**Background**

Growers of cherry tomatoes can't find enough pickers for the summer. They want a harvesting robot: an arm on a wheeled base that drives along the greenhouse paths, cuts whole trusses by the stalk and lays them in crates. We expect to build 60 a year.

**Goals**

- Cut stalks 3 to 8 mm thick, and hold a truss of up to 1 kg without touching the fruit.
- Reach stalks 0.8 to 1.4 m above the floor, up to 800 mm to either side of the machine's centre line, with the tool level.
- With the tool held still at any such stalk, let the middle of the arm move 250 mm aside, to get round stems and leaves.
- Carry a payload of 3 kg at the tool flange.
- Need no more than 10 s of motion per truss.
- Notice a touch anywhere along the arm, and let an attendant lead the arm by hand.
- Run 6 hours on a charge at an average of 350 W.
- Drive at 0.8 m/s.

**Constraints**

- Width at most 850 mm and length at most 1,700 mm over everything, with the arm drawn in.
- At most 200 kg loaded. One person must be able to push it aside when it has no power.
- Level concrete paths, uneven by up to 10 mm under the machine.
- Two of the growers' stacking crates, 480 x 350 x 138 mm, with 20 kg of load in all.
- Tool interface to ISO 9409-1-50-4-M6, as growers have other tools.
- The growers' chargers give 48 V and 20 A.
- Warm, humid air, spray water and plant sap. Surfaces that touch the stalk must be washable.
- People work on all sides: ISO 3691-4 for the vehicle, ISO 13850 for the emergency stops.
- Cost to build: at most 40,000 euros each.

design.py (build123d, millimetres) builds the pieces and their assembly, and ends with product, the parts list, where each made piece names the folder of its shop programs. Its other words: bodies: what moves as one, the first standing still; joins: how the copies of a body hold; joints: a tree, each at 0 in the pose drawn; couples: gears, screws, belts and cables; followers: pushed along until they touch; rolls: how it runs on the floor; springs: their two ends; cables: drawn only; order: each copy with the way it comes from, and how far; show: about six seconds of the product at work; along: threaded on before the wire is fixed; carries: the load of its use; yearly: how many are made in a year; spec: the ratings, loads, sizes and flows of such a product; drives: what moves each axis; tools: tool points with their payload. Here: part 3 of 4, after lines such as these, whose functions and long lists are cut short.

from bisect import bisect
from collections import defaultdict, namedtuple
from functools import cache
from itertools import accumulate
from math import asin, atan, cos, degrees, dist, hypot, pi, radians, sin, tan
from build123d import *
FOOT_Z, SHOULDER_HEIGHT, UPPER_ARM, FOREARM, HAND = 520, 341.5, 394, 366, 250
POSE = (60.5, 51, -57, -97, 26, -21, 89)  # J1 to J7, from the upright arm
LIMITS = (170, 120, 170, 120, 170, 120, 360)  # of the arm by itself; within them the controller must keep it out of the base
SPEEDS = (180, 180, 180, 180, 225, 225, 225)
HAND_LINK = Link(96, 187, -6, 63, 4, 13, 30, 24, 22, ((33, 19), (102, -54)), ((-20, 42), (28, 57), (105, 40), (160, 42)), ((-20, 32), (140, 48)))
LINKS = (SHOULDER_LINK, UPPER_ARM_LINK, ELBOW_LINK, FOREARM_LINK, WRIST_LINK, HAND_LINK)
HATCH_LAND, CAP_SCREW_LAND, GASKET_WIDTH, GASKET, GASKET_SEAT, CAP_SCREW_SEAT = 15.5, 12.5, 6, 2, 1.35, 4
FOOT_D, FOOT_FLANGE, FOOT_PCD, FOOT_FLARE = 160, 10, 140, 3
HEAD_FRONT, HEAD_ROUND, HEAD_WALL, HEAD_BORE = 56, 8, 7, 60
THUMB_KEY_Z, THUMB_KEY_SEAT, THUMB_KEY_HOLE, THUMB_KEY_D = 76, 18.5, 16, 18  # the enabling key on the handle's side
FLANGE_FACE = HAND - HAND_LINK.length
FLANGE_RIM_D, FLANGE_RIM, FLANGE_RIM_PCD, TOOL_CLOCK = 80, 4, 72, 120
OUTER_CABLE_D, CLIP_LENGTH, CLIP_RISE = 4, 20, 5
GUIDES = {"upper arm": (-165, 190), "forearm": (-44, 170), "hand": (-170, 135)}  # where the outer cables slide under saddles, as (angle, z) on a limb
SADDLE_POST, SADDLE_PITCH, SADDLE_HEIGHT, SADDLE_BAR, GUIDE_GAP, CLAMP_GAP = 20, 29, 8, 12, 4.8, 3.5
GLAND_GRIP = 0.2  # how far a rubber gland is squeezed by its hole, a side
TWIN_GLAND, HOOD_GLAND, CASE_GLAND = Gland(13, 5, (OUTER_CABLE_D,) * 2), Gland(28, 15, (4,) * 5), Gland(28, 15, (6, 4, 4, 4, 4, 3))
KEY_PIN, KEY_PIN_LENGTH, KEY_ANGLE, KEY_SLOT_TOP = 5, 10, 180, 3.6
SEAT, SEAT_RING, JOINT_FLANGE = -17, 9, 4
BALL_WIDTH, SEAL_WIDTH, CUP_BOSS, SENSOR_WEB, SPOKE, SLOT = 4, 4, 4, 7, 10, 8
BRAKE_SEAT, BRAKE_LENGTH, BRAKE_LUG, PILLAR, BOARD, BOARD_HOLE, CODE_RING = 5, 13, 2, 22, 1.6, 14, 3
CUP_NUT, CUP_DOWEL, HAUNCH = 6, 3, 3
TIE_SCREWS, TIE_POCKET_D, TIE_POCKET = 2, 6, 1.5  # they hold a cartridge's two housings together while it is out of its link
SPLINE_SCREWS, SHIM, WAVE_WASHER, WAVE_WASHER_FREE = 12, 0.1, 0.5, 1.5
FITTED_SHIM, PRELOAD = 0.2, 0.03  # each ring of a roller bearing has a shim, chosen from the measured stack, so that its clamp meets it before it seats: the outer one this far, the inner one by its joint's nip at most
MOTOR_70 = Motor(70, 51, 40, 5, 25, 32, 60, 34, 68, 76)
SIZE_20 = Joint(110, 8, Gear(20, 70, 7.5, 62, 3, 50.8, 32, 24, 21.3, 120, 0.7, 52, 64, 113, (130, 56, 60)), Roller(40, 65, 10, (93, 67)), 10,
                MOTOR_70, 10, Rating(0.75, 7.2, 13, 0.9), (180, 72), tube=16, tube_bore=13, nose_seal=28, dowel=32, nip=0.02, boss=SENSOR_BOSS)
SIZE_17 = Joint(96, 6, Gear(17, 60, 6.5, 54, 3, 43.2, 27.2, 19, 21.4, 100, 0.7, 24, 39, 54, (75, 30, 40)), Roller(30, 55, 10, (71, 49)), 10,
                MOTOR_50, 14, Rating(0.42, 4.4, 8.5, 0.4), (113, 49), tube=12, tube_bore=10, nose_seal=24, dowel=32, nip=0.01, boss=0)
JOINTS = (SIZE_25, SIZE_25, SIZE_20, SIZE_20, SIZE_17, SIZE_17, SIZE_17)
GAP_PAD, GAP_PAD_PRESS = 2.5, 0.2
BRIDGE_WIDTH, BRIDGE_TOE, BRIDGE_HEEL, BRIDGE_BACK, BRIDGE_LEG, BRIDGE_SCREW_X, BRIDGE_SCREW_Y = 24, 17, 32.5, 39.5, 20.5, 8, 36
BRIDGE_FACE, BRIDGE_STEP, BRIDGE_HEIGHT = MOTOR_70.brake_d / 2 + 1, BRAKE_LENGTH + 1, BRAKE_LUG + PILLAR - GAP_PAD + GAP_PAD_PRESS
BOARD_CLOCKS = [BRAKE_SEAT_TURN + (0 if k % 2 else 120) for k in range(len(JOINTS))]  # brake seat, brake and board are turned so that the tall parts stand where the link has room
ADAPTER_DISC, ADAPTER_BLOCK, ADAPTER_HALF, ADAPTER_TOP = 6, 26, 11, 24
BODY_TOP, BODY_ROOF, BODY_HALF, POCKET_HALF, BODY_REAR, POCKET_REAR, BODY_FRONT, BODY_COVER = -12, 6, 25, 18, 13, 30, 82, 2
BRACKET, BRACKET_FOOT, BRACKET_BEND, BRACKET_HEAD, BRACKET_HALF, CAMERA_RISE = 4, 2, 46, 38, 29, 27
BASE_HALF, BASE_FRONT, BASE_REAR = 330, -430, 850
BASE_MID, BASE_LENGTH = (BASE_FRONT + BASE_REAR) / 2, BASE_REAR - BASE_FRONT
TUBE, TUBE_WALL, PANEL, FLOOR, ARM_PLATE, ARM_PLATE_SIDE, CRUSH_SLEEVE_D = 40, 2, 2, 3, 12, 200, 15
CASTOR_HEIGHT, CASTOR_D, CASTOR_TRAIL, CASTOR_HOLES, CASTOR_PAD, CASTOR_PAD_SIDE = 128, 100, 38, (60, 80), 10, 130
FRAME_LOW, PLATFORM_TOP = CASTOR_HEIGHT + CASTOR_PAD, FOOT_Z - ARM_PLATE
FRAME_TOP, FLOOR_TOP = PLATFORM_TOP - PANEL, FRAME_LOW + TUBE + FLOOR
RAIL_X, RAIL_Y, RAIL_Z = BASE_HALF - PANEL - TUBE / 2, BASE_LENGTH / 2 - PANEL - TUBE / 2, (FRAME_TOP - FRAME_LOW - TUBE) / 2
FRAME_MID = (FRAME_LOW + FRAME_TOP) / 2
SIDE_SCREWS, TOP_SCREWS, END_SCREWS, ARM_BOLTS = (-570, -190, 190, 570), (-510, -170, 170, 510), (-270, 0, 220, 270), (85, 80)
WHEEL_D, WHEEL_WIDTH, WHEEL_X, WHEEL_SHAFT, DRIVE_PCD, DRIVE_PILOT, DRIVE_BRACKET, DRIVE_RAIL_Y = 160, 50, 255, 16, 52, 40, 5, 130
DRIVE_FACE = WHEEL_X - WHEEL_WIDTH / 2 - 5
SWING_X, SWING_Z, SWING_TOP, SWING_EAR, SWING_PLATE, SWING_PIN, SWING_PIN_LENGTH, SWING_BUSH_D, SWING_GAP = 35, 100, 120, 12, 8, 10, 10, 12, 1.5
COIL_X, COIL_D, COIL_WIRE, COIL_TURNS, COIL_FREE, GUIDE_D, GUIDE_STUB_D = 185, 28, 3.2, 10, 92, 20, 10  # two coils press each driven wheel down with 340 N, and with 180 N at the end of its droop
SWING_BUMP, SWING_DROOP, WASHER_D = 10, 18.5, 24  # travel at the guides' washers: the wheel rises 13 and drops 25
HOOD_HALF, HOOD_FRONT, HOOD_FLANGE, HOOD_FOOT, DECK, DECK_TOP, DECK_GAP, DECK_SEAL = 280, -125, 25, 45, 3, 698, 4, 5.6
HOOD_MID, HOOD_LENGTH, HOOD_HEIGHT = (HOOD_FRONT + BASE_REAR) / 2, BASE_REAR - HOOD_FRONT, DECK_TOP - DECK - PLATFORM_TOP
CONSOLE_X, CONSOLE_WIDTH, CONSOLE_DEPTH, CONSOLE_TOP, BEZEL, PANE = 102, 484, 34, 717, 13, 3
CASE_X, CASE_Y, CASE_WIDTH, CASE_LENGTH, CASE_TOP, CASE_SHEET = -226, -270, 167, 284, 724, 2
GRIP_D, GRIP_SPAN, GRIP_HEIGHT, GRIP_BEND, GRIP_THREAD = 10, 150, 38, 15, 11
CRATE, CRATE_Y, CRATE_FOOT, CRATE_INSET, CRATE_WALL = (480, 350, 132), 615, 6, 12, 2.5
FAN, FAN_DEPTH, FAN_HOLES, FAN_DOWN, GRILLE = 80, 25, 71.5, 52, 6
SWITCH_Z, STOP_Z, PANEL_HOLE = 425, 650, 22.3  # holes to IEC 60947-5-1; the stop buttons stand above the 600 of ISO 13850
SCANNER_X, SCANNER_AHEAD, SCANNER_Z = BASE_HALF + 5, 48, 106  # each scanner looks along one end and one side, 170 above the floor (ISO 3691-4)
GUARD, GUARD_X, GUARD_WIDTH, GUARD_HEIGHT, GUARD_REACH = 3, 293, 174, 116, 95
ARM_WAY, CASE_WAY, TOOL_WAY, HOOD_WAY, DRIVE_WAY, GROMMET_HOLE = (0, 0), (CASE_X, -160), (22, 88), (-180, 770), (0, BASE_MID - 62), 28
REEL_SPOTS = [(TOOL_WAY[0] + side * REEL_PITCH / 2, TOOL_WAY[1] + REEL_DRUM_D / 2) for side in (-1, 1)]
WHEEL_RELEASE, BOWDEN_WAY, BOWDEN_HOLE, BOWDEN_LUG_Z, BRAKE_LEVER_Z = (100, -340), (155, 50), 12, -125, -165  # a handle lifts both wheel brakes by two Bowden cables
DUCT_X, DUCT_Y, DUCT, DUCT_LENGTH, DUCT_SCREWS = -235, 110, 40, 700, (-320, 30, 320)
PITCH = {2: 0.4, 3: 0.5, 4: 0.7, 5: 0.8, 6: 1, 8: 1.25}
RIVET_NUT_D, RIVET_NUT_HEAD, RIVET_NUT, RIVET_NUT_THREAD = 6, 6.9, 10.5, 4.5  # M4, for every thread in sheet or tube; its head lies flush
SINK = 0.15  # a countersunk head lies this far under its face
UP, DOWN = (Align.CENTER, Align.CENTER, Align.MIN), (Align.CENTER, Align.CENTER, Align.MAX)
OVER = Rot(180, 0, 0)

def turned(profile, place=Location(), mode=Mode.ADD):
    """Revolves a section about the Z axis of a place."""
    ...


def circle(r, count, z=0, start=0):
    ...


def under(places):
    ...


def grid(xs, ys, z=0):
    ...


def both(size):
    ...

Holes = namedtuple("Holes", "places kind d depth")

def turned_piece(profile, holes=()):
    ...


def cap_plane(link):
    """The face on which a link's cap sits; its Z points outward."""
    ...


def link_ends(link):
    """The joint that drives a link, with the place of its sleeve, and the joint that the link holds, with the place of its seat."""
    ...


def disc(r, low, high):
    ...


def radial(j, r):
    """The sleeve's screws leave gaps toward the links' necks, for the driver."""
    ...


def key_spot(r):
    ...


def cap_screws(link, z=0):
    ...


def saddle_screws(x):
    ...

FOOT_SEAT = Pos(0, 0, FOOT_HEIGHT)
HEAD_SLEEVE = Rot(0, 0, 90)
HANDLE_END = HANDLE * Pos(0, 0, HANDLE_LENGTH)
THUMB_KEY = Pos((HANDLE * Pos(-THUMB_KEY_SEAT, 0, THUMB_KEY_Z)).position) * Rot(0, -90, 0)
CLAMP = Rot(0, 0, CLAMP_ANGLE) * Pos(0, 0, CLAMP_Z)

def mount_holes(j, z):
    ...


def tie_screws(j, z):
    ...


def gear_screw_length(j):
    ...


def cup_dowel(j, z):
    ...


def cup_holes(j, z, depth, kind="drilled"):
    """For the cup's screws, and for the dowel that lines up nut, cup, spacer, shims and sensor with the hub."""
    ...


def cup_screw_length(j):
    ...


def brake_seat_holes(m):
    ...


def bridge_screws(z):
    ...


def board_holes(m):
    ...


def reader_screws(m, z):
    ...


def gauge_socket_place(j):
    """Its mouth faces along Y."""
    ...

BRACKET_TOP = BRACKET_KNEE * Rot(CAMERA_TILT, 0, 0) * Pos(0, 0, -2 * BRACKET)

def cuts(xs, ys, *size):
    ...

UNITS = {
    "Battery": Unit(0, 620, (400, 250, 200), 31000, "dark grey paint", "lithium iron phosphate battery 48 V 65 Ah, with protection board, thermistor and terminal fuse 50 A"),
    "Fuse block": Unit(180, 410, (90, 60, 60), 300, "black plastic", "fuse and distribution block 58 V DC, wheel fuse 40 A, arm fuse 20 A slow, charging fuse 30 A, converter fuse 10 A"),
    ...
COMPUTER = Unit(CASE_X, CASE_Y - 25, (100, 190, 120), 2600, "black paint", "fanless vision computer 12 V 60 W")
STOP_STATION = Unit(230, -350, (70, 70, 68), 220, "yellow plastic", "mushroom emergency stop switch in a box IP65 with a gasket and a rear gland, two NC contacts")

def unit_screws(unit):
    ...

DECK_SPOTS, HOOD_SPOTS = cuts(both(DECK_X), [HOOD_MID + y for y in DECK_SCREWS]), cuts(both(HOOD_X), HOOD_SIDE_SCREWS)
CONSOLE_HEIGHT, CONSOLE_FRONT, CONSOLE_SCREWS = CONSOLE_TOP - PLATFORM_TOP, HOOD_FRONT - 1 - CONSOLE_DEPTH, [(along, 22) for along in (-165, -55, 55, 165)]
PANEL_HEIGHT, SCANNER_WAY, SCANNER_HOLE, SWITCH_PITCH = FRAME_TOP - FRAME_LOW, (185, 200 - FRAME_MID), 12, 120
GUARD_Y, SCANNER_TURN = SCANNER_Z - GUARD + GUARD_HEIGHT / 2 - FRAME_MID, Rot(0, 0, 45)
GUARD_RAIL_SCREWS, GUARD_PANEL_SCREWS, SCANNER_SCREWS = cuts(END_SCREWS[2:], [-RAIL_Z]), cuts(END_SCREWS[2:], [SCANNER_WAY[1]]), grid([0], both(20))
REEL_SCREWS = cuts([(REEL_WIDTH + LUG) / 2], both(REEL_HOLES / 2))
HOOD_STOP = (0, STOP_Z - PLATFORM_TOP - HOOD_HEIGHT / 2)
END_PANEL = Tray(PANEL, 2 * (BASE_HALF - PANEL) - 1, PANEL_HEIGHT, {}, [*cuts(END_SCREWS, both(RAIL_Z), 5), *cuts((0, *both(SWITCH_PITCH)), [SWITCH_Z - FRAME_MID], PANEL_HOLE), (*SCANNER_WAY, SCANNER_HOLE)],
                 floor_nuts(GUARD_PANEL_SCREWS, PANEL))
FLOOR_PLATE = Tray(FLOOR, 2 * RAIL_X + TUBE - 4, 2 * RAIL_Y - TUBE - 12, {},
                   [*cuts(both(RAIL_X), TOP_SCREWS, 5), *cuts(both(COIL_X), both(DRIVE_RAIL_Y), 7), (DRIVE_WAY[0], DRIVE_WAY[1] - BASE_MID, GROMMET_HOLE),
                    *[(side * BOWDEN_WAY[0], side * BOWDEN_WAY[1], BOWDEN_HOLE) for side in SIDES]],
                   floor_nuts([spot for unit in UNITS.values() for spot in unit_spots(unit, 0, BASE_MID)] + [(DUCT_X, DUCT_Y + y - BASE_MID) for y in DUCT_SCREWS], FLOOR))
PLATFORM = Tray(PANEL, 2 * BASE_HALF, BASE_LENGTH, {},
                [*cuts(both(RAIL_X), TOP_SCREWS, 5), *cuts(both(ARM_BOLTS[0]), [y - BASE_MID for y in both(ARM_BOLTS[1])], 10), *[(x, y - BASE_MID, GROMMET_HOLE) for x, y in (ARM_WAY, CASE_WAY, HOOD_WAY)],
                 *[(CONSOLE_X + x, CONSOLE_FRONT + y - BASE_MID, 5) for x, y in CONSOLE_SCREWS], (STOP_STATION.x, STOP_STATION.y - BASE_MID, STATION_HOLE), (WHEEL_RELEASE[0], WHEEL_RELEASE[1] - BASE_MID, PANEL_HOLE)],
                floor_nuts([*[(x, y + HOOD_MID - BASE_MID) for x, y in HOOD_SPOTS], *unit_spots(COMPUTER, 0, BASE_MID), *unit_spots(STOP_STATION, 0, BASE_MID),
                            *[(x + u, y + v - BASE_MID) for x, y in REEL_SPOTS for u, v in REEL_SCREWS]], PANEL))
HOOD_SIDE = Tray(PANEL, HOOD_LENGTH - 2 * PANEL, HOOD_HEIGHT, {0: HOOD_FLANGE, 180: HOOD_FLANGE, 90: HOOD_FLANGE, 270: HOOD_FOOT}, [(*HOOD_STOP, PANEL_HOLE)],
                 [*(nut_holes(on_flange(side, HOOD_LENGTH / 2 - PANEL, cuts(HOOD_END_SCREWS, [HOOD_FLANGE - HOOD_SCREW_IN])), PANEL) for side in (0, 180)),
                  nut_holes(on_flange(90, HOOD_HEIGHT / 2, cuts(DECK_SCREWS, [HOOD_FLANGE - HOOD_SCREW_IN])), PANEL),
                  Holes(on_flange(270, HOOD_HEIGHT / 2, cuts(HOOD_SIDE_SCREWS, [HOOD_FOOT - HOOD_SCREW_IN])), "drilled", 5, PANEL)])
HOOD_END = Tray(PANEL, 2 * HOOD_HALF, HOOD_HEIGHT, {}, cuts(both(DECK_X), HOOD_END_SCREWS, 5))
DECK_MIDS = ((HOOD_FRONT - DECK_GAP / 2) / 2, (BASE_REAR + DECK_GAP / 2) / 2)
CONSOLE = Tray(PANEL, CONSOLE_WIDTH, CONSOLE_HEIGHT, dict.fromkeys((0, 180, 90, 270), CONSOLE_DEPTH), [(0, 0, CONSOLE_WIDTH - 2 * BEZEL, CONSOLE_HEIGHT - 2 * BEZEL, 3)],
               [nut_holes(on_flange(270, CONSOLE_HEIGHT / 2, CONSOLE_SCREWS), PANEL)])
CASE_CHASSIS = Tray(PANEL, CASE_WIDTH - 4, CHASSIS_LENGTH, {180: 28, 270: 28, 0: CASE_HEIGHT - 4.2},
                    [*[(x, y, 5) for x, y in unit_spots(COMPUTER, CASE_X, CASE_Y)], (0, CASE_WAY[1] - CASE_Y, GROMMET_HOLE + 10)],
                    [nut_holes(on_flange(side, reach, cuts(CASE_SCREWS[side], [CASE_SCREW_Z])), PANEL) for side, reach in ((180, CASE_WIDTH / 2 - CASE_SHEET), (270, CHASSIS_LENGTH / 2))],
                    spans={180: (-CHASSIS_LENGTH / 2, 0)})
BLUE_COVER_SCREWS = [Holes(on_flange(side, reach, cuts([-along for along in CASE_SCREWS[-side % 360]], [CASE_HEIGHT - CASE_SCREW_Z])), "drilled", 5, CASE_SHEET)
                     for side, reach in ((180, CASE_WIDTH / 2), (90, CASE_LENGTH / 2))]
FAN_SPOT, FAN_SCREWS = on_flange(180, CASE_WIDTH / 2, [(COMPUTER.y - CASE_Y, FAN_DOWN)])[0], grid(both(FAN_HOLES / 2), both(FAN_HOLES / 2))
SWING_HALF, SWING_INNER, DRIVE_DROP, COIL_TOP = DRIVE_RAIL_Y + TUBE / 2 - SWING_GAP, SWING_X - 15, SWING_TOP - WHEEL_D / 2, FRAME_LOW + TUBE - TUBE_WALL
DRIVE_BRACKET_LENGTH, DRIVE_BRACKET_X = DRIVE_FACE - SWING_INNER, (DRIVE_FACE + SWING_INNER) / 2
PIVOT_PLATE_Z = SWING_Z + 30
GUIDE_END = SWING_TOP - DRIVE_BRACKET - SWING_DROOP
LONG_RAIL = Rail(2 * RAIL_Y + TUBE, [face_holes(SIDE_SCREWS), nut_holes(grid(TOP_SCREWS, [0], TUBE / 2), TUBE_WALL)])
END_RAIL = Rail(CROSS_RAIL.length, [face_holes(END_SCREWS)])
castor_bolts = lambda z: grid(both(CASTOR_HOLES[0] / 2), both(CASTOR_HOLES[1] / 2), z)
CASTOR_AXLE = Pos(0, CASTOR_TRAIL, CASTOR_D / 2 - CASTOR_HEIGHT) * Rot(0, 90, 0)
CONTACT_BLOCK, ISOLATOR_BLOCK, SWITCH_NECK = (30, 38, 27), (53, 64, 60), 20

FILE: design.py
def make_switch_contacts(size):
    with BuildPart() as block:
        turned([(11, -PANEL), (14.5, -PANEL), (14.5, -SWITCH_NECK), (11, -SWITCH_NECK)])
        with Locations((0, 0, -SWITCH_NECK)):
            Box(*size, align=DOWN)
    return block.part


def make_socket_body():
    return turned_piece([(0, -16), (11, -16, 0.5), (11, 0), (15, 0), (15, 3), (14, 3), (14, 14, 1.5), (0, 14)])


def make_stop_head():
    return turned_piece([(0, 11), (9, 11), (9, 20), (20, 24), (20, 34, 2), (12, 38), (0, 39)])


def make_switch_knob():
    with BuildPart() as knob:
        turned(disc(13, 11, 15))
        with Locations((0, 0, 15)):
            Box(8, 26, 12, align=UP)
    return knob.part


def make_release_handle():
    with BuildPart() as handle:
        turned(disc(5, 11, 40))
        with Locations((0, 0, 40)):
            Cylinder(8, 70, rotation=(0, 90, 0))
        fillet(handle.edges().filter_by(lambda edge: abs(edge.center().X) > 30), 3)
    return handle.part


def make_grommet(t, hole=GROMMET_HOLE):
    r, barb = hole / 2, min(hole / 20, 1)
    return turned_piece([(r - 3, -t - 2), (r + barb, -t - 2, 0.8), (r + barb, -t), (r, -t), (r, 0), (r + 3, 0), (r + 3, 2, 0.8), (r - 3, 2)])


def gland_ways(gland, z=0):
    return circle(gland.pcd / 2, len(gland.leads), z)


def make_gland(gland, t, play=0):
    r = gland.hole / 2
    return turned_piece([(0, -t - 2), (r + 1, -t - 2, 0.8), (r + 1, -t), (r + GLAND_GRIP, -t), (r + GLAND_GRIP, 0), (r + 2, 0), (r + 2, 2, 0.8), (0, 2)],
                        [Holes([spot], "drilled", d + play, t + 4) for spot, d in zip(gland_ways(gland, 2), gland.leads)])


# ==== Where everything goes

pieces, places, bodies = {}, defaultdict(list), defaultdict(list, base=[])
joins, joints, couples, followers, springs, drives, wheels, order = [], [], [], [], [], [], [], []
X, Y, Z = Vector(1, 0, 0), Vector(0, 1, 0), Vector(0, 0, 1)
HERE = Location()
WHITE, BLACK, ALUMINIUM, STEEL_SHEET = "white paint", "black paint", "aluminium 6061-T6", "steel DC01"


def at(place, x=0, y=0, z=0):
    return [round(v, 4) for v in (place * Pos(x, y, z)).position]


def toward(place, way):
    return [round(v, 7) for v in (place * Pos(Vector(way).normalized())).position - place.position]


def made(name, material, finish, **more):
    pieces[name] = {"folder": name.lower().replace(" ", "_"), "material": material, "finish": finish, **more}
    return name


def bought(name, sold_as, material, finish, grams, threads=()):
    pieces[name] = {"bought": sold_as, "material": material, "finish": finish, "grams": grams, **({"threads": list(threads)} if threads else {})}
    return name


def standard(name, sold_as):
    pieces[name] = {"bought": sold_as}
    return name


def screw(kind, d, length):
    """All are set with medium thread locker, which also seals them; those inside the joints are of class 12.9."""
    return standard(f"{SCREW_NAMES[kind]} M{d}x{length}", f"{kind} M{d}x{length}")


CAP, BUTTON, SUNK = "ISO4762", "ISO7380", "ISO10642"
SCREW_NAMES = {CAP: "Cap screw", BUTTON: "Button screw", SUNK: "Countersunk screw"}


def threads(spots, d, depth, male=False, pitch=None):
    return [{"male": male, "d": d, "pitch": pitch or PITCH[d], "from": at(spot), "to": at(spot, z=-depth)} for spot in spots]


def put(name, body, place, spots=(HERE,)):
    """Adds copies of a piece to a body, and gives their names."""
    first = len(places[name])
    places[name] += [place * spot for spot in spots]
    copies = [f"{name}-{k + 1}" for k in range(first, len(places[name]))]
    bodies[body] += copies
    return copies


def join(how, copies, others):
    joins.extend([copy, other, how] for copy in copies for other in others)
    return copies


def step(copies, place=None, way=Z, travel=60):
    return {"put": copies, "from": toward(place, way), "travel": travel} if place else {"put": copies}


def group(name, *steps):
    order.append({"group": name, "steps": list(steps)})
    return ["@" + name]


def fasten(name, body, place, spots, aside=None):
    """Screws that all go in along the same way; aside: the way by which they get there."""
    straight = step(put(name, body, place, spots), place * spots[0], travel=int(name.rpartition("x")[2]) + 8)
    return {"put": straight["put"], "path": [[v * straight["travel"] for v in straight["from"]], list(aside)]} if aside else straight


def rivet_nuts(copies, spec):
    """The steps that set the nuts into the copies of a tray or rail."""
    nut = bought("Rivet nut", "blind rivet nut M4, reduced head, sheet 0.5-3, steel", "steel", "zinc steel", 1.1, threads([Pos(0, 0, RIVET_NUT_THREAD - RIVET_NUT)], 4, RIVET_NUT_THREAD))
    steps = []
    for copy in copies:
        name, _, number = copy.rpartition("-")
        place = places[name][int(number) - 1]
        steps += [step(join("crimp", put(nut, "base", place, holes.places), [copy]), place * holes.places[0], travel=15) for holes in spec.holes if holes.kind == "sunk"]
    return steps


def hinge(name, on, moves, place, way=Z, **more):
    joints.append({"name": name, "type": "hinge", "on": on, "moves": moves, "at": at(place), "axis": toward(place, way), **more})


# The arm's axes, each turned by its angle; the links on them; and each joint's place on its fixed and on its driven side
AXES = list(accumulate([Pos(0, 0, FOOT_Z + SHOULDER_HEIGHT) * Rot(0, 0, POSE[0]), Rot(0, POSE[1], 0), Pos(0, 0, UPPER_ARM) * Rot(0, 0, POSE[2]), Rot(0, POSE[3], 0),
                        Pos(0, 0, FOREARM) * Rot(0, 0, POSE[4]), Rot(0, POSE[5], 0), Pos(0, 0, HAND_LINK.length) * Rot(0, 0, POSE[6])], lambda a, b: a * b))
LINK_PLACES = [axis * (Rot(0, 0, 180) if k % 2 else Rot(0, 180, 0)) * Pos(0, -link.offset, 0) for k, (axis, link) in enumerate(zip(AXES, LINKS))]
FOOT_PLACE, HEAD_PLACE = Pos(0, 0, FOOT_Z), AXES[6]
FIXED = [FOOT_PLACE * FOOT_SEAT * Rot(0, 0, -90), *(place * link_ends(link)[3] for place, link in zip(LINK_PLACES, LINKS))]
DRIVEN = [*(place * link_ends(link)[1] for place, link in zip(LINK_PLACES, LINKS)), HEAD_PLACE * HEAD_SLEEVE]
BOARD_PLACES = [place * Rot(0, 0, clock) * Pos(0, 0, j.board - BOARD) for place, clock, j in zip(FIXED, BOARD_CLOCKS, JOINTS)]
ARM_BODIES = ("base", "shoulder", "upper arm", "elbow", "forearm", "wrist", "hand", "head")
TOOL = HEAD_PLACE * Rot(0, 0, TOOL_CLOCK) * Pos(0, 0, FLANGE_FACE)
CUTTER = TOOL * Pos(0, BODY_TOP, 0) * Rot(90, 0, 0)
CAMERA_PLACE = TOOL * Pos(0, 0, ADAPTER_BLOCK) * BRACKET_TOP * Pos(0, CAMERA_RISE, BRACKET)
CLIP_PLACE = TOOL * Pos(0, (ADAPTER_TOP + BRACKET_BEND) / 2, ADAPTER_BLOCK) * Rot(0, 90, 0)
MIDDLE = Pos(0, BASE_MID, 0)
HALVES = (MIDDLE, MIDDLE * Rot(0, 0, 180))
SIDE_PLACES = [half * Pos(BASE_HALF - PANEL, 0, FRAME_MID) * Plane.YZ.location for half in HALVES]
END_PLACES = [half * Pos(0, PANEL - BASE_LENGTH / 2, FRAME_MID) * Plane.XZ.location for half in HALVES]
SELECTOR_PLACE, RELEASE_PLACE, RESET_PLACE, ISOLATOR_PLACE, SERVICE_PLACE, CHARGING_PLACE = (place * Pos(x * SWITCH_PITCH, SWITCH_Z - FRAME_MID, PANEL) for place in END_PLACES for x in (-1, 0, 1))
SCANNER_PLACES = [half * Pos(SCANNER_X, -BASE_LENGTH / 2 - SCANNER_AHEAD, SCANNER_Z) * SCANNER_TURN for half in HALVES]
HOOD_HALVES = [Pos(0, HOOD_MID, PLATFORM_TOP + HOOD_HEIGHT / 2) * Rot(0, 0, turn) for turn in (0, 180)]
HOOD_WALLS = [half * Pos(-HOOD_HALF, 0, 0) * Plane.YZ.location for half in HOOD_HALVES]
HOOD_ENDS = [half * Pos(0, PANEL - HOOD_LENGTH / 2, 0) * Plane.XZ.location for half in HOOD_HALVES]
STOP_PLACES = [HOOD_WALLS[1] * Pos(*HOOD_STOP) * OVER, HOOD_ENDS[1] * Pos(*HOOD_STOP, PANEL), HOOD_WALLS[0] * Pos(*HOOD_STOP) * OVER]
LID = Pos(CASE_X, CASE_Y, CASE_TOP) * OVER
CASE_ENTRY, HOOD_ENTRY, DECK_EXIT = Pos(*CASE_WAY, PLATFORM_TOP), Pos(*HOOD_WAY, PLATFORM_TOP), Pos(*TOOL_WAY, DECK_TOP) * Rot(0, 0, 215)
REEL_PLACES, WHEEL_RELEASE_PLACE = [Pos(*spot, PLATFORM_TOP) for spot in REEL_SPOTS], Pos(*WHEEL_RELEASE, PLATFORM_TOP)
DRIVE_PLACES = [half * Pos(DRIVE_FACE - DRIVE_BRACKET, 0, WHEEL_D / 2) * Rot(0, 90, 0) for half in HALVES]

def lay_out_frame():
    rail = lambda name, place: put(made(name, "mild steel S235", BLACK), "base", place)
    low, top = FRAME_MID - RAIL_Z, FRAME_MID + RAIL_Z
    steps, nuts = [], []
    for z, inner in ((low, [("Drive rail", BASE_MID + y) for y in both(DRIVE_RAIL_Y)]), (top, [("Cross rail", BASE_MID + 2 * DRIVE_RAIL_Y), *[("Arm rail", y) for y in both(ARM_BOLTS[1])]])):
        long = [copy for half in HALVES for copy in rail("Long rail", half * Pos(RAIL_X, 0, z) * Rot(0, 0, 90))]
        ends = [copy for half in HALVES for copy in rail("End rail", half * Pos(0, -RAIL_Y, z))]
        across = join("weld", ends + [copy for name, y in inner for copy in rail(name, Pos(0, y, z))], long)  # MIG
        steps += [step(long, HERE), step(across, HERE)]
        nuts += rivet_nuts(long, LONG_RAIL) + rivet_nuts(ends, END_RAIL)
        if z == low:
            posts = [[copy for y in both(RAIL_Y) for copy in rail("Post", half * Pos(RAIL_X, y, FRAME_MID) * Rot(0, 90, 0))] for half in HALVES]
            steps.append(step(posts[0] + posts[1], HERE))
            pads = [put(made("Castor plate", "mild steel S235", BLACK), "base", half * Pos(0, 0, CASTOR_HEIGHT), CASTOR_SPOTS) for half in HALVES]
            steps.append(step([copy for pair, side in zip(pads, long) for copy in join("weld", pair, [side])], HERE, -Z))
        for pair, side in zip(posts, long):
            join("weld", pair, [side])
    bush = bought("Pivot bush", f"dry-running plastic bush with flange, bore {SWING_PIN}, for a hole of {SWING_BUSH_D} H7", "PA6", "dark grey plastic", 0.7)
    for k, (half, y) in enumerate(zip(HALVES, both(ARM_BOLTS[1])), 1):
        sleeves = put(made("Crush sleeve", "mild steel S235", BLACK), "base", Pos(0, y, FRAME_TOP), grid(both(ARM_BOLTS[0]), [0]))  # their welds are dressed flush
        face = half * Pos(0, -SWING_HALF - SWING_GAP, PIVOT_PLATE_Z) * Plane.XZ.location
        plate = put(made("Pivot plate", "mild steel S235", BLACK), "base", face)
        steps += [step(join("weld", sleeves, [f"Arm rail-{k}"]), HERE), step(join("weld", plate, [f"Drive rail-{k}"]), face)]
        nuts.append(step(join("press", put(bush, "base", face, grid(both(SWING_X), [SWING_Z - PIVOT_PLATE_Z])), plate), face, -Z, 20))
    order.append(step(group("frame", *steps, *nuts)))


CASTOR_SPOTS = grid([RAIL_X + (TUBE - CASTOR_PAD_SIDE) / 2 - 4], both(RAIL_Y + (TUBE - CASTOR_PAD_SIDE) / 2 - 4))


def lay_out_running_gear():
    castor = "greenhouse trolley castor, swivelling, nylon wheel 100, 150 kg"
    gearmotor = "servo motor 48 V 400 W IP65 with brake, encoder and planetary gearbox 60, 25 to 1"
    pin = bought("Shoulder screw", f"shoulder screw {SWING_PIN} x {SWING_PIN_LENGTH}, M8, ISO 7379, 12.9", "alloy steel", "blackened steel", 23, threads([HERE], 8, 13, True))
    for side, half, drive in zip(("right", "left"), HALVES, DRIVE_PLACES):
        for k, spot in enumerate(CASTOR_SPOTS):
            place, name = Pos(at(half * spot, z=CASTOR_HEIGHT)), f"{side} castor {k + 1}"
            parts = put(bought("Castor top", castor, "steel", "zinc steel", 295), "base", place) + put(bought("Castor fork", castor, "steel", "zinc steel", 304), name, place)
            roller = put(bought("Castor wheel", castor, "PA6", "light grey plastic", 169), name + " wheel", place * CASTOR_AXLE)
            hinge(name, "base", name, place)
            hinge(name + " wheel", name, name + " wheel", place * CASTOR_AXLE)
            wheels.append([name + " wheel", *roller])
            order.extend([step(parts + roller, HERE, -Z), *(fasten(screw(CAP, 8, 12), "base", place, [bolt * OVER], X * 6 * bolt.position.X) for bolt in castor_bolts(-3))])
        name, swing, pivot = side + " wheel", side + " swing", half * Pos(SWING_X, 0, SWING_Z)
        ends = [Rot(0, 0, turn) * Pos(0, -SWING_HALF, 0) * Plane.XZ.location for turn in (0, 180)]
        bracket = put(made("Wheel bracket", "mild steel S235", BLACK), swing, half * Pos(DRIVE_BRACKET_X, 0, SWING_TOP) * OVER)
        ears = join("weld", put(made("Pivot ear", "mild steel S235", BLACK), swing, pivot, [end * Pos(0, 0, -SWING_EAR) for end in ends]), bracket)
        motor = put(bought("Wheel gearmotor", gearmotor, "steel", BLACK, 2900, threads(circle(DRIVE_PCD / 2, 4, 0, 45), 5, 10)), swing, drive)
        shaft = put(bought("Wheel gearmotor shaft", gearmotor, "steel", "bright steel", 150, threads([Pos(0, 0, 44)], 6, 16)), name, drive)
        wheel = put(bought("Drive wheel", f"drive wheel {WHEEL_D} x {WHEEL_WIDTH}, anti-slip polyurethane tread, bore {WHEEL_SHAFT} with keyway", "aluminium", "dark grey plastic", 1300), name, drive * Pos(0, 0, 10))
        washer = bought("Wheel washer", f"washer 6.4 x {WASHER_D} x 2", "steel", "zinc steel", 7)
        unit = group(name, step(bracket), step(ears, HERE, -Z), step(motor + shaft, drive, -Z, 200), fasten(screw(BUTTON, 5, 12), swing, drive, circle(DRIVE_PCD / 2, 4, DRIVE_BRACKET, 45)),
                     step(wheel, drive), step(put(washer, name, drive * Pos(0, 0, 45)), drive), fasten(screw(CAP, 6, 16), name, drive, [Pos(0, 0, 47)]))
        seats = lambda z: grid([COIL_X], both(DRIVE_RAIL_Y), z)
        guides = put(made("Spring guide", "steel C45", "zinc steel"), "base", half, seats(0))
        coils = put(made("Wheel spring", "spring steel", "zinc steel"), "base", half, seats(SWING_TOP))
        order.extend([step(guides, HERE, -Z, 90), fasten(screw(BUTTON, 6, 12), "base", half, seats(FLOOR_TOP)), step(coils, HERE, -Z, 90), step(unit, HERE, -Z, 220),
                      *(step(put(pin, swing, pivot * end), pivot * end, travel=35) for end in ends),
                      step(put(washer, "base", half, under(seats(GUIDE_END))), HERE, -Z), fasten(screw(BUTTON, 6, 10), "base", half, under(seats(GUIDE_END - 2)))])
        springs.extend({"copy": coil, "from": ["base", at(half * seat, z=COIL_TOP)], "to": [swing, at(half * seat, z=SWING_TOP)]} for coil, seat in zip(coils, seats(0)))
        hinge(swing, "base", swing, pivot, Y, range=[round(degrees(atan(travel / (COIL_X + WASHER_D / 2 - SWING_X))), 1) for travel in (-SWING_BUMP, SWING_DROOP)])
        hinge(name, swing, name, drive)
        wheels.append([name, *wheel])
        drives.append({"joint": name, "by": motor + shaft, "rated": 28, "peak": 60, "speed": 720, "brake": True})


def fit_unit(name, unit, z, length=14):
    place = Pos(unit.x, unit.y, z)
    order.append({"put": put(bought(name, unit.name, "aluminium", unit.finish, unit.grams), "base", place), "path": [[0, 0, 85], [-2 * BASE_HALF, 0, 0]]})
    order.append(fasten(screw(BUTTON, 4, length), "base", place, [Pos(x, y, 3) for x, y in unit_screws(unit)]))


def fit_grommets(t, z, spots):
    grommet = bought(f"Grommet {t}", f"rubber grommet for a hole of {GROMMET_HOLE} in {t} mm sheet", "rubber EPDM", "black rubber", 3)
    order.append(step(put(grommet, "base", Pos(0, 0, z), [Pos(*spot) for spot in spots]), HERE, travel=15))


def fit_gland(name, gland, body, place, wall, kind="cable gland IP65"):
    sold_as = f"slit rubber grommet, {kind}, for a hole of {gland.hole} and {len(gland.leads)} cables"
    order.append(step(join("press", put(bought(name, sold_as, "rubber EPDM", "black rubber", round(gland.hole ** 2 / 170)), body, place), wall), place, travel=15))


def fit_switch(name, sold_as, place, collar, head=None, grams=32):
    thread = lambda male: threads([Pos(0, 0, -PANEL)], 22, 14, male, 1.5)
    body = put(bought(name + " body", sold_as, "PA6", collar, 14, thread(True)), "base", place)
    if head:
        body += put(bought(name + " head", sold_as, "PA6", head, 14), "base", place)
    return [step(body, place), step(put(bought(name + " contacts", sold_as, "PA6", "black plastic", grams, thread(False)), "base", place), place, -Z)]


def lay_out_body():
    rail_screws = grid(both(RAIL_X), TOP_SCREWS)
    floor = put(made("Floor plate", "mild steel S235", BLACK), "base", MIDDLE * Pos(0, 0, FLOOR_TOP - FLOOR))
    order.extend([step(floor, HERE, X, 700), fasten(screw(BUTTON, 4, 14), "base", MIDDLE * Pos(0, 0, FLOOR_TOP), rail_screws), *rivet_nuts(floor, FLOOR_PLATE)])
    fit_grommets(FLOOR, FLOOR_TOP, [DRIVE_WAY])
    grommet = bought("Bowden grommet", f"rubber grommet for a hole of {BOWDEN_HOLE} in {FLOOR} mm sheet", "rubber EPDM", "black rubber", 1)
    order.append(step(put(grommet, "base", HERE, [half * Pos(*BOWDEN_WAY, FLOOR_TOP) for half in HALVES]), HERE, travel=15))
    lay_out_running_gear()
    for name, unit in UNITS.items():
        fit_unit(name, unit, FLOOR_TOP)
    duct = Pos(DUCT_X, DUCT_Y, FLOOR_TOP)
    order.extend([{"put": put(bought("Wiring duct", f"slotted wiring duct {DUCT} x {DUCT}", "PVC", "grey plastic", 250), "base", duct), "path": [[0, 0, 10], [-BASE_HALF, 0, 0]]},
                  fasten(screw(BUTTON, 4, 12), "base", duct, grid([0], DUCT_SCREWS, 2))])
    platform = put(made("Platform", STEEL_SHEET, BLACK), "base", MIDDLE * Pos(0, 0, FRAME_TOP))
    plate, bolts = Pos(0, 0, PLATFORM_TOP), grid(both(ARM_BOLTS[0]), both(ARM_BOLTS[1]))
    order.extend([step(platform, HERE), fasten(screw(BUTTON, 4, 12), "base", MIDDLE * plate, rail_screws), *rivet_nuts(platform, PLATFORM)])
    fit_grommets(PANEL, PLATFORM_TOP, [ARM_WAY])
    fit_gland("Case grommet", CASE_GLAND, "base", CASE_ENTRY, platform)
    fit_gland("Hood grommet", HOOD_GLAND, "base", HOOD_ENTRY, platform)
    order.extend([step(put(made("Arm plate", ALUMINIUM, "aluminium"), "base", plate), HERE), fasten(screw(CAP, 8, 65), "base", FOOT_PLACE, bolts),
                  {"put": put(standard("Lock nut", "ISO7040 M8"), "base", Pos(0, 0, FRAME_TOP - TUBE), under(bolts)), "path": [[0, 0, -20], [2 * BASE_HALF, 0, 0]]}])
    dowels = join("press", put(standard("Dowel 6x20", "ISO2338 6x20"), "base", FOOT_PLACE, circle(FOOT_PCD / 2, 2, -11)), ["Arm plate-1"])
    order.extend([step(dowels, HERE), step(put(made("Foot", "aluminium A356", WHITE), "base", FOOT_PLACE), HERE), fasten(screw(CAP, 8, 20), "base", FOOT_PLACE, circle(FOOT_PCD / 2, 4, FOOT_FLANGE, 45))])


def lay_out_case():
    chassis = put(made("Case chassis", STEEL_SHEET, BLACK), "base", Pos(CASE_X, CASE_Y, PLATFORM_TOP))
    order.append(step(group("case chassis", step(chassis), *rivet_nuts(chassis, CASE_CHASSIS)), HERE))
    fit_unit("Vision computer", COMPUTER, PLATFORM_TOP + PANEL, 16)
    handle, vent = made("Case handle", "stainless steel 304", "stainless steel"), LID * FAN_SPOT
    fan = bought("Case fan", f"fan {FAN} x {FAN_DEPTH}, 12 V 3 W, 70 m3/h, IP55", "PBT", "black plastic", 80, threads(FAN_SCREWS, 4, FAN_DEPTH))
    grille = bought("Vent grille", f"louvred grille {FAN} with filter mat, IP54", "ABS", "black plastic", 25)
    cover = group("blue cover", step(put(made("Blue cover", STEEL_SHEET, "#24598c paint"), "base", LID)), step(put(handle, "base", LID * OVER), HERE),
                  fasten(screw(BUTTON, 5, 10), "base", LID, grid([0], both(GRIP_SPAN / 2), CASE_SHEET)), step(put(fan, "base", vent * Pos(0, 0, -CASE_SHEET)), HERE, -Z, 220),
                  step(put(grille, "base", vent), vent), fasten(screw(BUTTON, 4, 16), "base", vent * Pos(0, 0, GRILLE), FAN_SCREWS))
    order.append(step(cover, HERE, travel=230))
    order.extend(fasten(screw(BUTTON, 4, 12), "base", LID, holes.places) for holes in BLUE_COVER_SCREWS)


def lay_out_deck():
    reel = bought("Cable reel", f"spring-driven cable reel without slip ring or ratchet, for a cable of {OUTER_CABLE_D}, pays out 1.5 m at 8 N", "PA6", "black plastic", 550)
    for place in REEL_PLACES:
        order.extend([step(put(reel, "base", place), HERE), fasten(screw(BUTTON, 4, 14), "base", place, [Pos(x, y, 3) for x, y in REEL_SCREWS])])
    walls = put(made("Hood side", STEEL_SHEET, BLACK), "base", HERE, HOOD_WALLS)
    steps = [step(walls), *rivet_nuts(walls, HOOD_SIDE)]
    for name, end in zip(("Hood end", "Hood back"), HOOD_ENDS):
        steps += [step(put(made(name, "aluminium 5052-H32", BLACK), "base", end), end), fasten(screw(BUTTON, 4, 12), "base", end, [Pos(x, y, PANEL) for x, y, _ in HOOD_END.cuts])]
    for stop in STOP_PLACES:
        steps += fit_switch("Stop button", "mushroom emergency stop switch IP65 with guard disc, two NC contacts", stop, "yellow plastic", "red plastic")
    box = group("hood", *steps)
    order.extend([step(box, HERE, travel=230), step(put(screw(BUTTON, 4, 12), "base", Pos(0, HOOD_MID, PLATFORM_TOP + PANEL), [Pos(*spot) for spot in HOOD_SPOTS]), HERE, travel=230)])
    console = Pos(CONSOLE_X, CONSOLE_FRONT, PLATFORM_TOP + CONSOLE_HEIGHT / 2) * Rot(0, 0, 180) * Plane.XZ.location
    bezel = put(made("Front bezel", STEEL_SHEET, BLACK), "base", console)
    pane = join("glue", put(made("Front pane", "acrylic", "black plastic"), "base", console * Pos(0, 0, PANEL)), bezel)  # acrylic foam tape
    front = group("front", step(bezel), step(pane, console), *rivet_nuts(bezel, CONSOLE))
    order.extend([{"put": front, "path": [[0, 0, 5], [0, -300, 0]]}, fasten(screw(BUTTON, 4, 12), "base", Pos(CONSOLE_X, CONSOLE_FRONT, FRAME_TOP), [Pos(*spot) * OVER for spot in CONSOLE_SCREWS], (0, -500, -150))])
    deck = Pos(0, 0, DECK_TOP - DECK)
    fore, aft = (put(made(name, "aluminium 5052-H32", WHITE), "base", deck * Pos(0, mid, 0)) for name, mid in zip(("Front deck", "Rear deck"), DECK_MIDS))
    seal = join("glue", put(made("Deck seal", "foam", "white rubber"), "base", deck), aft)  # silicone adhesive
    order.extend([step(aft, HERE), step(seal, HERE), step(fore, HERE), fasten(screw(BUTTON, 4, 14), "base", Pos(0, 0, DECK_TOP), [Pos(*spot) for spot in DECK_SPOTS])])
    fit_gland("Deck grommet", TWIN_GLAND, "base", DECK_EXIT, aft, "PTFE-lined wiper")
    x, y = (size / 2 - CRATE_INSET + 1 for size in CRATE[:2])
    stops = [Pos(x * a, y * b) * Rot(0, 0, 90 * k) for k, (a, b) in enumerate(((1, 1), (-1, 1), (-1, -1), (1, -1)))]
    order.append(step(join("glue", put(made("Crate stop", "aluminium 5052-H32", WHITE), "base", Pos(0, CRATE_Y, DECK_TOP), stops), ["Rear deck-1"]), HERE))  # structural acrylic


def lay_out_panels():
    station = Pos(STOP_STATION.x, STOP_STATION.y, PLATFORM_TOP)
    box = put(bought("Stop station", STOP_STATION.name, "PC", STOP_STATION.finish, STOP_STATION.grams), "base", station)
    box += put(bought("Stop station head", STOP_STATION.name, "PA6", "red plastic", 14), "base", station * Pos(0, 0, STOP_STATION.size[2]))
    order.extend([step(box, HERE), fasten(screw(BUTTON, 4, 14), "base", station, [Pos(x, y, 3) for x, y in unit_screws(STOP_STATION)])])
    order.extend(fit_switch("Wheel release", "pull handle 22 mm, turn to lock, for two Bowden cables, with a switch of 1 NC", WHEEL_RELEASE_PLACE, "black plastic", "yellow plastic", 120))
    switches = ([("Axis selector", "rotary selector switch 22 mm, 7 positions", SELECTOR_PLACE, "black plastic", "black plastic"),
                 ("Release switch", "hold-to-run switch 22 mm, spring return, 2 NO", RELEASE_PLACE, "black plastic", "yellow plastic"),
                 ("Reset switch", "selector switch 22 mm, spring return, 1 NO", RESET_PLACE, "black plastic", "blue plastic")],
                [("Isolator", "rotary isolator switch 22 mm, 2 poles, 60 V DC 63 A", ISOLATOR_PLACE, "yellow plastic", "red plastic", 230),
                 ("Service socket", "RJ45 panel socket 22 mm with cap, IP65", SERVICE_PLACE, "black plastic"),
                 ("Charging socket", "touch-proof panel socket 22 mm with cap, 2 poles, 60 V 30 A", CHARGING_PLACE, "black plastic")])
    grommet = bought("Scanner grommet", f"rubber grommet for a hole of {SCANNER_HOLE} in {PANEL} mm sheet", "rubber EPDM", "black rubber", 1)
    scanner = bought("Laser scanner", "safety laser scanner 24 V 4 W, 270 degrees", "aluminium", "dark grey paint", 350, threads(under(SCANNER_SCREWS), 4, 8))
    for name, end, side, eye, fitted in zip(("front panel", "rear panel"), END_PLACES, SIDE_PLACES, SCANNER_PLACES, switches):
        sheet = put(made("End panel", "aluminium 5052-H32", BLACK), "base", end)
        panel = group(name, step(sheet), *rivet_nuts(sheet, END_PANEL), step(put(grommet, "base", end * Pos(*SCANNER_WAY, PANEL)), end, travel=15), *(move for switch in fitted for move in fit_switch(*switch)))
        order.extend([step(panel, end), fasten(screw(BUTTON, 4, 12), "base", end, [Pos(*spot, PANEL) for spot in cuts(END_SCREWS, both(RAIL_Z)) if spot not in GUARD_RAIL_SCREWS]),
                      step(put(made("Side panel", "aluminium 5052-H32", BLACK), "base", side), side), fasten(screw(BUTTON, 4, 12), "base", side, grid(SIDE_SCREWS, both(RAIL_Z), PANEL)),
                      step(put(made("Scanner bracket", "mild steel S235", BLACK), "base", end * Pos(GUARD_X, GUARD_Y, PANEL)), end),
                      fasten(screw(BUTTON, 4, 16), "base", end, [Pos(*spot, PANEL + GUARD) for spot in GUARD_RAIL_SCREWS + GUARD_PANEL_SCREWS]),
                      step(put(scanner, "base", eye), end, travel=100), fasten(screw(BUTTON, 4, 10), "base", eye * Pos(0, 0, -GUARD), under(SCANNER_SCREWS))])


def lay_out_crates():
    crate, below = bought("Crate", "slotted stacking crate 480 x 350 x 138", "PP", "white plastic", 1000), ["Rear deck-1"]
    for level in range(2):
        below = join("rests", put(crate, "base", Pos(0, CRATE_Y, DECK_TOP + CRATE_FOOT + level * CRATE[2])), below)
        order.append(step(below, HERE, travel=30))

def lay_out_joint(k):
    """Builds the cartridge of one axis, and screws it into the link before it. A board is changed with the cartridge drawn out.
    The gauges' lead is plugged to the board and threaded through the tube on the bench; its other plug goes into the socket on the sensor, once that is on."""
    j, here, out, name = JOINTS[k], FIXED[k], DRIVEN[k], f"J{k + 1}"
    g, m, rating, roller, fixed, driven, rotor = j.gear, j.motor, j.rating, j.roller, ARM_BODIES[k], ARM_BODIES[k + 1], f"{name} rotor"
    level, clocked = lambda z, place=here: place * Pos(0, 0, z), here * Rot(0, 0, BOARD_CLOCKS[k])
    own = lambda title, body, place, material=ALUMINIUM, finish="aluminium": put(made(f"{title} {g.size}", material, finish), body, place)
    gear = f"strain wave reducer, cup component set {g.size} with hollow wave generator, {g.ratio} to 1, {g.average} N m lasting, {g.rated} at 2000 rpm, {g.peak} peak"
    motor = f"frameless torque motor {m.d} x {j.stack} with thermistor, bore {m.bore}, {rating.torque} N m, 48 V {rating.amps} A"
    rollers = f"crossed roller bearing {roller.bore} x {roller.d} x {roller.width}, split outer ring"
    balls = f"thin section ball bearing {m.ball_bore} x {m.ball_d} x {BALL_WIDTH}"
    brake, brake_title = f"slim spring-applied brake {rating.brake} N m, 48 V 5 W, bore {m.ball_bore - 1}", "Light brake" if j is SIZE_20 else "Brake"
    lip_seal = lambda title, bore, d: bought(title, f"rotary lip seal {bore:g} x {d} x {SEAL_WIDTH}, FKM", "rubber FKM", "black rubber", round(d / 10))
    fitted = lambda title, d: bought(f"{title} shim {g.size}", f"shim ring for a bearing seat of {d}, from a set of 0.10 to 0.40 in steps of 0.01", "steel", "bright steel", round(d / 55, 1))

    shaft = own("Motor shaft", rotor, here, "alloy steel 42CrMo4", "bright steel")
    magnets = join("glue", put(bought(f"Rotor {g.size}", motor, "steel", "dark grey steel", j.motor_grams[1]), rotor, here), shaft)
    seats = [Pos(0, 0, j.wall - WAVE_WASHER), Pos(0, 0, j.brake)]
    inner = join("press", put(bought(f"Motor bearing {m.d} inner ring", balls, "bearing steel", "bright steel", 3), rotor, here, seats), shaft)
    outer = put(bought(f"Motor bearing {m.d} outer ring", balls, "bearing steel", "bright steel", 3), fixed, here, seats)
    spindle = group(rotor, step(shaft), step(magnets, here, -Z), step([inner[0], outer[0]], here))

    hub = own("Output hub", driven, out, "steel C45", "bright steel")
    dowel = join("press", put(standard(f"Dowel {CUP_DOWEL}x{j.dowel}", f"ISO2338 {CUP_DOWEL}x{j.dowel}"), driven, out, cup_dowel(j, j.pilot_end)), hub)
    tube = join("glue", own("Cable tube", driven, out), hub)  # retaining compound
    rings = join("press", put(bought(f"Roller bearing {g.size} inner ring", rollers, "bearing steel", "bright steel", roller.grams[1]), driven, level(j.roller_foot, out)), hub)
    rings += put(bought(f"Roller bearing {g.size} outer ring", rollers, "bearing steel", "bright steel", roller.grams[0]), fixed, level(j.roller_foot))
    cup = put(bought(f"Flexspline {g.size}", gear, "alloy steel", "bright steel", g.grams[1]), driven, out)
    shim = lambda z: put(bought(f"Friction shim {g.size}", f"diamond-coated friction shim for a flexspline of size {g.size}", "steel", "grey steel", round((g.boss ** 2 - j.pilot ** 2) / 2000, 1)), driven, level(z, out))
    front = own("Bearing housing", fixed, here)
    seal = join("press", put(lip_seal(f"Output seal {g.size}", 2 * j.land_r, roller.d - 5), fixed, level(j.roller_top + 1.5 + SEAL_WIDTH) * OVER), front)
    nut = join("glue", own("Cup nut", driven, out, "steel C45", "bright steel"), hub)  # retaining compound, which also seals the pilot
    nose_seal = join("press", put(lip_seal(f"Nose seal {g.size}", j.nose, j.nose_seal), driven, level(j.nut_floor, out) * OVER), nut)
    stack = [dowel, tube, put(fitted("Inner", roller.bore), driven, level(j.roller_top - j.nip, out)), rings, shim(j.roller_foot),
             own("Cup spacer", driven, out, "steel C45", "bright steel"), shim(j.cup), cup, nut, nose_seal]
    clamp = [put(fitted("Outer", roller.d), fixed, level(j.roller_foot + PRELOAD - FITTED_SHIM)), own("Clamp ring", fixed, here)]
    bush = join("glue", put(bought(f"Cable bush {g.size}", f"nylon sleeving {j.tube_bore} x 0.25, as a cable bush", "PA12", "white plastic", 2), driven, out), tube)
    output = group(f"{name} output", step(hub), *(step(part, here, -Z, 130) for part in stack), step(front, here), step(seal, here), *(step(part, here, -Z, 130) for part in clamp), step(bush, here, travel=140))

    housing = own("Motor housing", fixed, here)
    stator = join("glue", put(bought(f"Stator {g.size}", motor, "electrical steel", "copper", j.motor_grams[0]), fixed, here), housing)
    wave = join("press", put(bought(f"Wave generator {g.size}", gear, "bearing steel", "bright steel", g.grams[2]), rotor, here), shaft)
    holding = put(bought(f"{brake_title} {m.d}", brake, "steel", "blackened steel", round(m.brake_d ** 2 / 21), threads(under(reader_screws(m, -BRAKE_LENGTH)), 2, 4.2)), fixed, level(j.brake, clocked))
    holding += join("press", put(bought(f"{brake_title} disc {m.d}", brake, "steel", "grey steel", m.brake_d // 2), rotor, level(j.brake)), shaft)
    code = lambda title, bore: bought(title, f"absolute magnetic encoder ring {m.ring_d} x {CODE_RING}, bore {bore}", "steel", "dark grey steel", 8)
    pillar = bought("Pillar", f"hexagon standoff M3 x {PILLAR}, male-female", "brass", "brass", 4, threads([HERE], 3, 6, True) + threads([Pos(0, 0, PILLAR)], 3, 7))
    cooling = []
    if m is MOTOR_70:
        rear = level(j.brake, clocked)
        bridge = put(made("Heat bridge", ALUMINIUM, "aluminium"), fixed, rear)  # on thermal paste
        pad = bought("Gap pad", f"thermal gap pad {GAP_PAD} thick, 5 W/mK, very soft, insulating, tacky on one side", "silicone", "grey rubber", 2.5)
        cooling = [step(bridge, here, -Z), fasten(screw(BUTTON, 3, 25), fixed, rear, under(bridge_screws(-BRIDGE_LEG))),
                   step(join("glue", put(pad, fixed, level(-BRIDGE_HEIGHT, rear)), bridge), here, -Z)]
    cartridge = group(
        f"{name} cartridge", step(housing),
        step(join("press", put(lip_seal(f"Shaft seal {m.d}", m.ball_bore, m.ball_d), fixed, level(j.gear_seat - SEAL_WIDTH)), housing), here),
        step(stator, here, -Z),
        step(put(bought(f"Wave washer {m.d}", f"wave washer for a bearing of {m.ball_d}, free height {WAVE_WASHER_FREE}", "spring steel", "blackened steel", 0.3), fixed, level(j.wall + BALL_WIDTH - WAVE_WASHER)), here, -Z),
        step(spindle, here, -Z, 90), step(put(made(f"Brake seat {m.d}", ALUMINIUM, "aluminium"), fixed, level(j.rear, clocked)), here, -Z),
        fasten(screw(CAP, 3, 10), fixed, level(j.rear, clocked), brake_seat_holes(m)[0].places),
        step([inner[1], outer[1]], here, -Z), step(wave, here), step(holding, here, -Z),  # each is pressed on with the shaft's other end on the anvil, so that no force passes the balls
        step(put(bought(f"Circular spline {g.size}", gear, "ductile iron", "grey steel", g.grams[0]), fixed, here), here),
        fasten(screw(CAP, g.screw, gear_screw_length(j)), fixed, here, circle(g.pcd / 2, SPLINE_SCREWS, j.gear_seat + g.width)),
        step(put(pillar, fixed, level(j.brake - BRAKE_LUG, clocked), under(board_holes(m))), here, -Z), *cooling,
        step(output, here, travel=130), fasten(screw(CAP, 3, 6), fixed, here, tie_screws(j, SEAT + 2 * JOINT_FLANGE - TIE_POCKET)),
        step(join("glue", put(code(f"Motor encoder ring {m.d}", m.ball_bore - 1), rotor, level(j.code)), shaft), here, -Z),
        step(join("glue", put(code(f"Output encoder ring {g.size}", j.tube), driven, level(j.tube_end + CODE_RING, out)), tube), here, -Z),
        step(put(bought(f"Encoder head {m.d}", f"twin read head for absolute magnetic encoder rings {m.ring_d}, 19 bit, 3.3 V", "PA6", "black plastic", 3), fixed, level(j.brake - BRAKE_LENGTH, clocked)), here, -Z),
        fasten(screw(CAP, 2, 6), fixed, level(j.brake, clocked), under(reader_screws(m, -BRAKE_LENGTH - 3))),
        step(put(made(f"Drive board {m.d}", "FR4", "green"), fixed, BOARD_PLACES[k]), here, -Z),
        fasten(screw(BUTTON, 3, 6), fixed, BOARD_PLACES[k], under(board_holes(m))))
    sensor = own("Torque sensor", driven, out, "aluminium 7075-T6")
    key = join("press", put(standard(f"Dowel {KEY_PIN}x{KEY_PIN_LENGTH}", f"ISO2338 {KEY_PIN}x{KEY_PIN_LENGTH}"), driven, out * key_spot(j.sleeve_r - 1 - KEY_PIN_LENGTH)), sensor)
    gauges = join("glue", put(bought("Strain gauge", "foil shear strain gauge 1000 ohm, encapsulated", "polyimide", "#c8862a plastic", 0.1), driven, out, circle(j.slot_r, 4, j.top)), sensor)
    socket = join("glue", put(bought("Gauge socket", "keyed socket JST SH, 4 poles, on a bondable solder terminal", "PA6", "white plastic", 0.3), driven, out * gauge_socket_place(j)), sensor)
    sensing = group(f"{name} sensor", step(sensor), step(key, out * key_spot(0), travel=15), step(gauges + socket, here, travel=10))
    order.extend([step(cartridge, here, travel=130), fasten(screw(CAP, 4, 16), fixed, here, mount_holes(j, SEAT + 2 * JOINT_FLANGE).places),
                  step(shim(j.web + 1.5 - SHIM), here), step(sensing, here), fasten(screw(CAP, g.screw, cup_screw_length(j)), driven, out, cup_holes(j, j.boss_top, 0)[0].places)])

    hinge(name, fixed, driven, here, -Z if k % 2 else Z, range=[limit - POSE[k] for limit in both(LIMITS[k])])
    hinge(rotor, fixed, rotor, level(j.stator), -Z if k % 2 else Z)
    couples.append({"follows": rotor, "drive": name, "ratio": -g.ratio, "between": wave + cup, "unit": True})
    # What the motor gives through the gear, up to the gear's limits. J1 and J2 turn 150 degrees a second under their rated torque, and faster by field weakening
    torque = rating.torque * g.ratio * g.efficiency
    drives.append({"joint": name, "by": stator + magnets, "rated": min(round(torque), g.average), "peak": min(round(torque * rating.peak_amps / rating.amps), g.peak), "speed": SPEEDS[k], "brake": True})


def round_limb(body, angle, z):
    k = ARM_BODIES.index(body) - 1
    return LINK_PLACES[k] * Pos(0, LINKS[k].offset, z) * Rot(0, 0, angle)


def limb_r(body):
    return JOINTS[ARM_BODIES.index(body)].r


def lay_out_arm():
    for k, (j, out, body) in enumerate(zip(JOINTS, DRIVEN, ARM_BODIES[1:])):
        lay_out_joint(k)
        casting = put(made(body.capitalize() + " link", "aluminium A356", WHITE), body, [*LINK_PLACES, HEAD_PLACE][k])
        order.append(step(casting, out))
        order.extend(fasten(screw(SUNK, 3, 10), body, out, [spot]) for spot in radial(j, j.sleeve_r - SINK))
        order.append({"put": put(made(f"Seam band {j.gear.size}", "rubber EPDM", "black rubber"), body, out), "in_place": "opened"})
        if body == "hand":
            order.append(step(join("glue", put(made("Wrist collar", ALUMINIUM, "#a5391f anodised aluminium"), body, FIXED[6]), casting), FIXED[6]))
    for link, place, body in zip(LINKS, LINK_PLACES, ARM_BODIES[1:]):
        seat = place * cap_plane(link).location
        order.extend([step(put(made(f"Cap gasket {link.barrel}", "foam", "grey rubber"), body, seat), seat),  # closed-cell silicone
                      step(put(made(body.capitalize() + " cap", "PA12", WHITE), body, seat), seat), fasten(screw(BUTTON, 3, 10), body, seat, cap_screws(link, CAP_SCREW_SEAT))])
    saddles = [(f"Cable guide {2 * limb_r(body):g}", body, limb_r(body), round_limb(body, *spot)) for body, spot in GUIDES.items()]
    for name, body, r, place in (*saddles, ("Cable clamp", "head", SIZE_17.r, HEAD_PLACE * CLAMP)):  # they go on over the cables, so that no plug is threaded through
        order.extend([step(put(made(name, "PA12", "white plastic"), body, place), place, X, 20), fasten(screw(BUTTON, 3, 16), body, place, saddle_screws(r + SADDLE_HEIGHT))])
    key = put(bought("Enabling key", f"piezo push button {THUMB_KEY_HOLE} mm, 24 V, 1 NO", "PA6", "black plastic", 5), "head", HEAD_PLACE * THUMB_KEY)
    order.append(step(join("glue", key, ["Head link-1"]), HEAD_PLACE * THUMB_KEY, travel=20))
    button = put(bought("Guiding button", "piezo push button 44 mm, 24 V, 1 NO", "PA6", "black plastic", 20), "head", HEAD_PLACE * HANDLE_END)
    flange = HEAD_PLACE * Rot(0, 0, TOOL_CLOCK)
    order.extend([step(join("glue", button, ["Head link-1"]), HEAD_PLACE * HANDLE_END, travel=20), step(put(made("Tool flange", ALUMINIUM, "dark grey anodised aluminium"), "head", flange), flange),
                  fasten(screw(SUNK, 3, 10), "head", flange, circle(FLANGE_RIM_PCD / 2, 6, HEAD_FRONT + FLANGE_RIM - SINK))])  # key, button and flange are bedded in silicone sealant
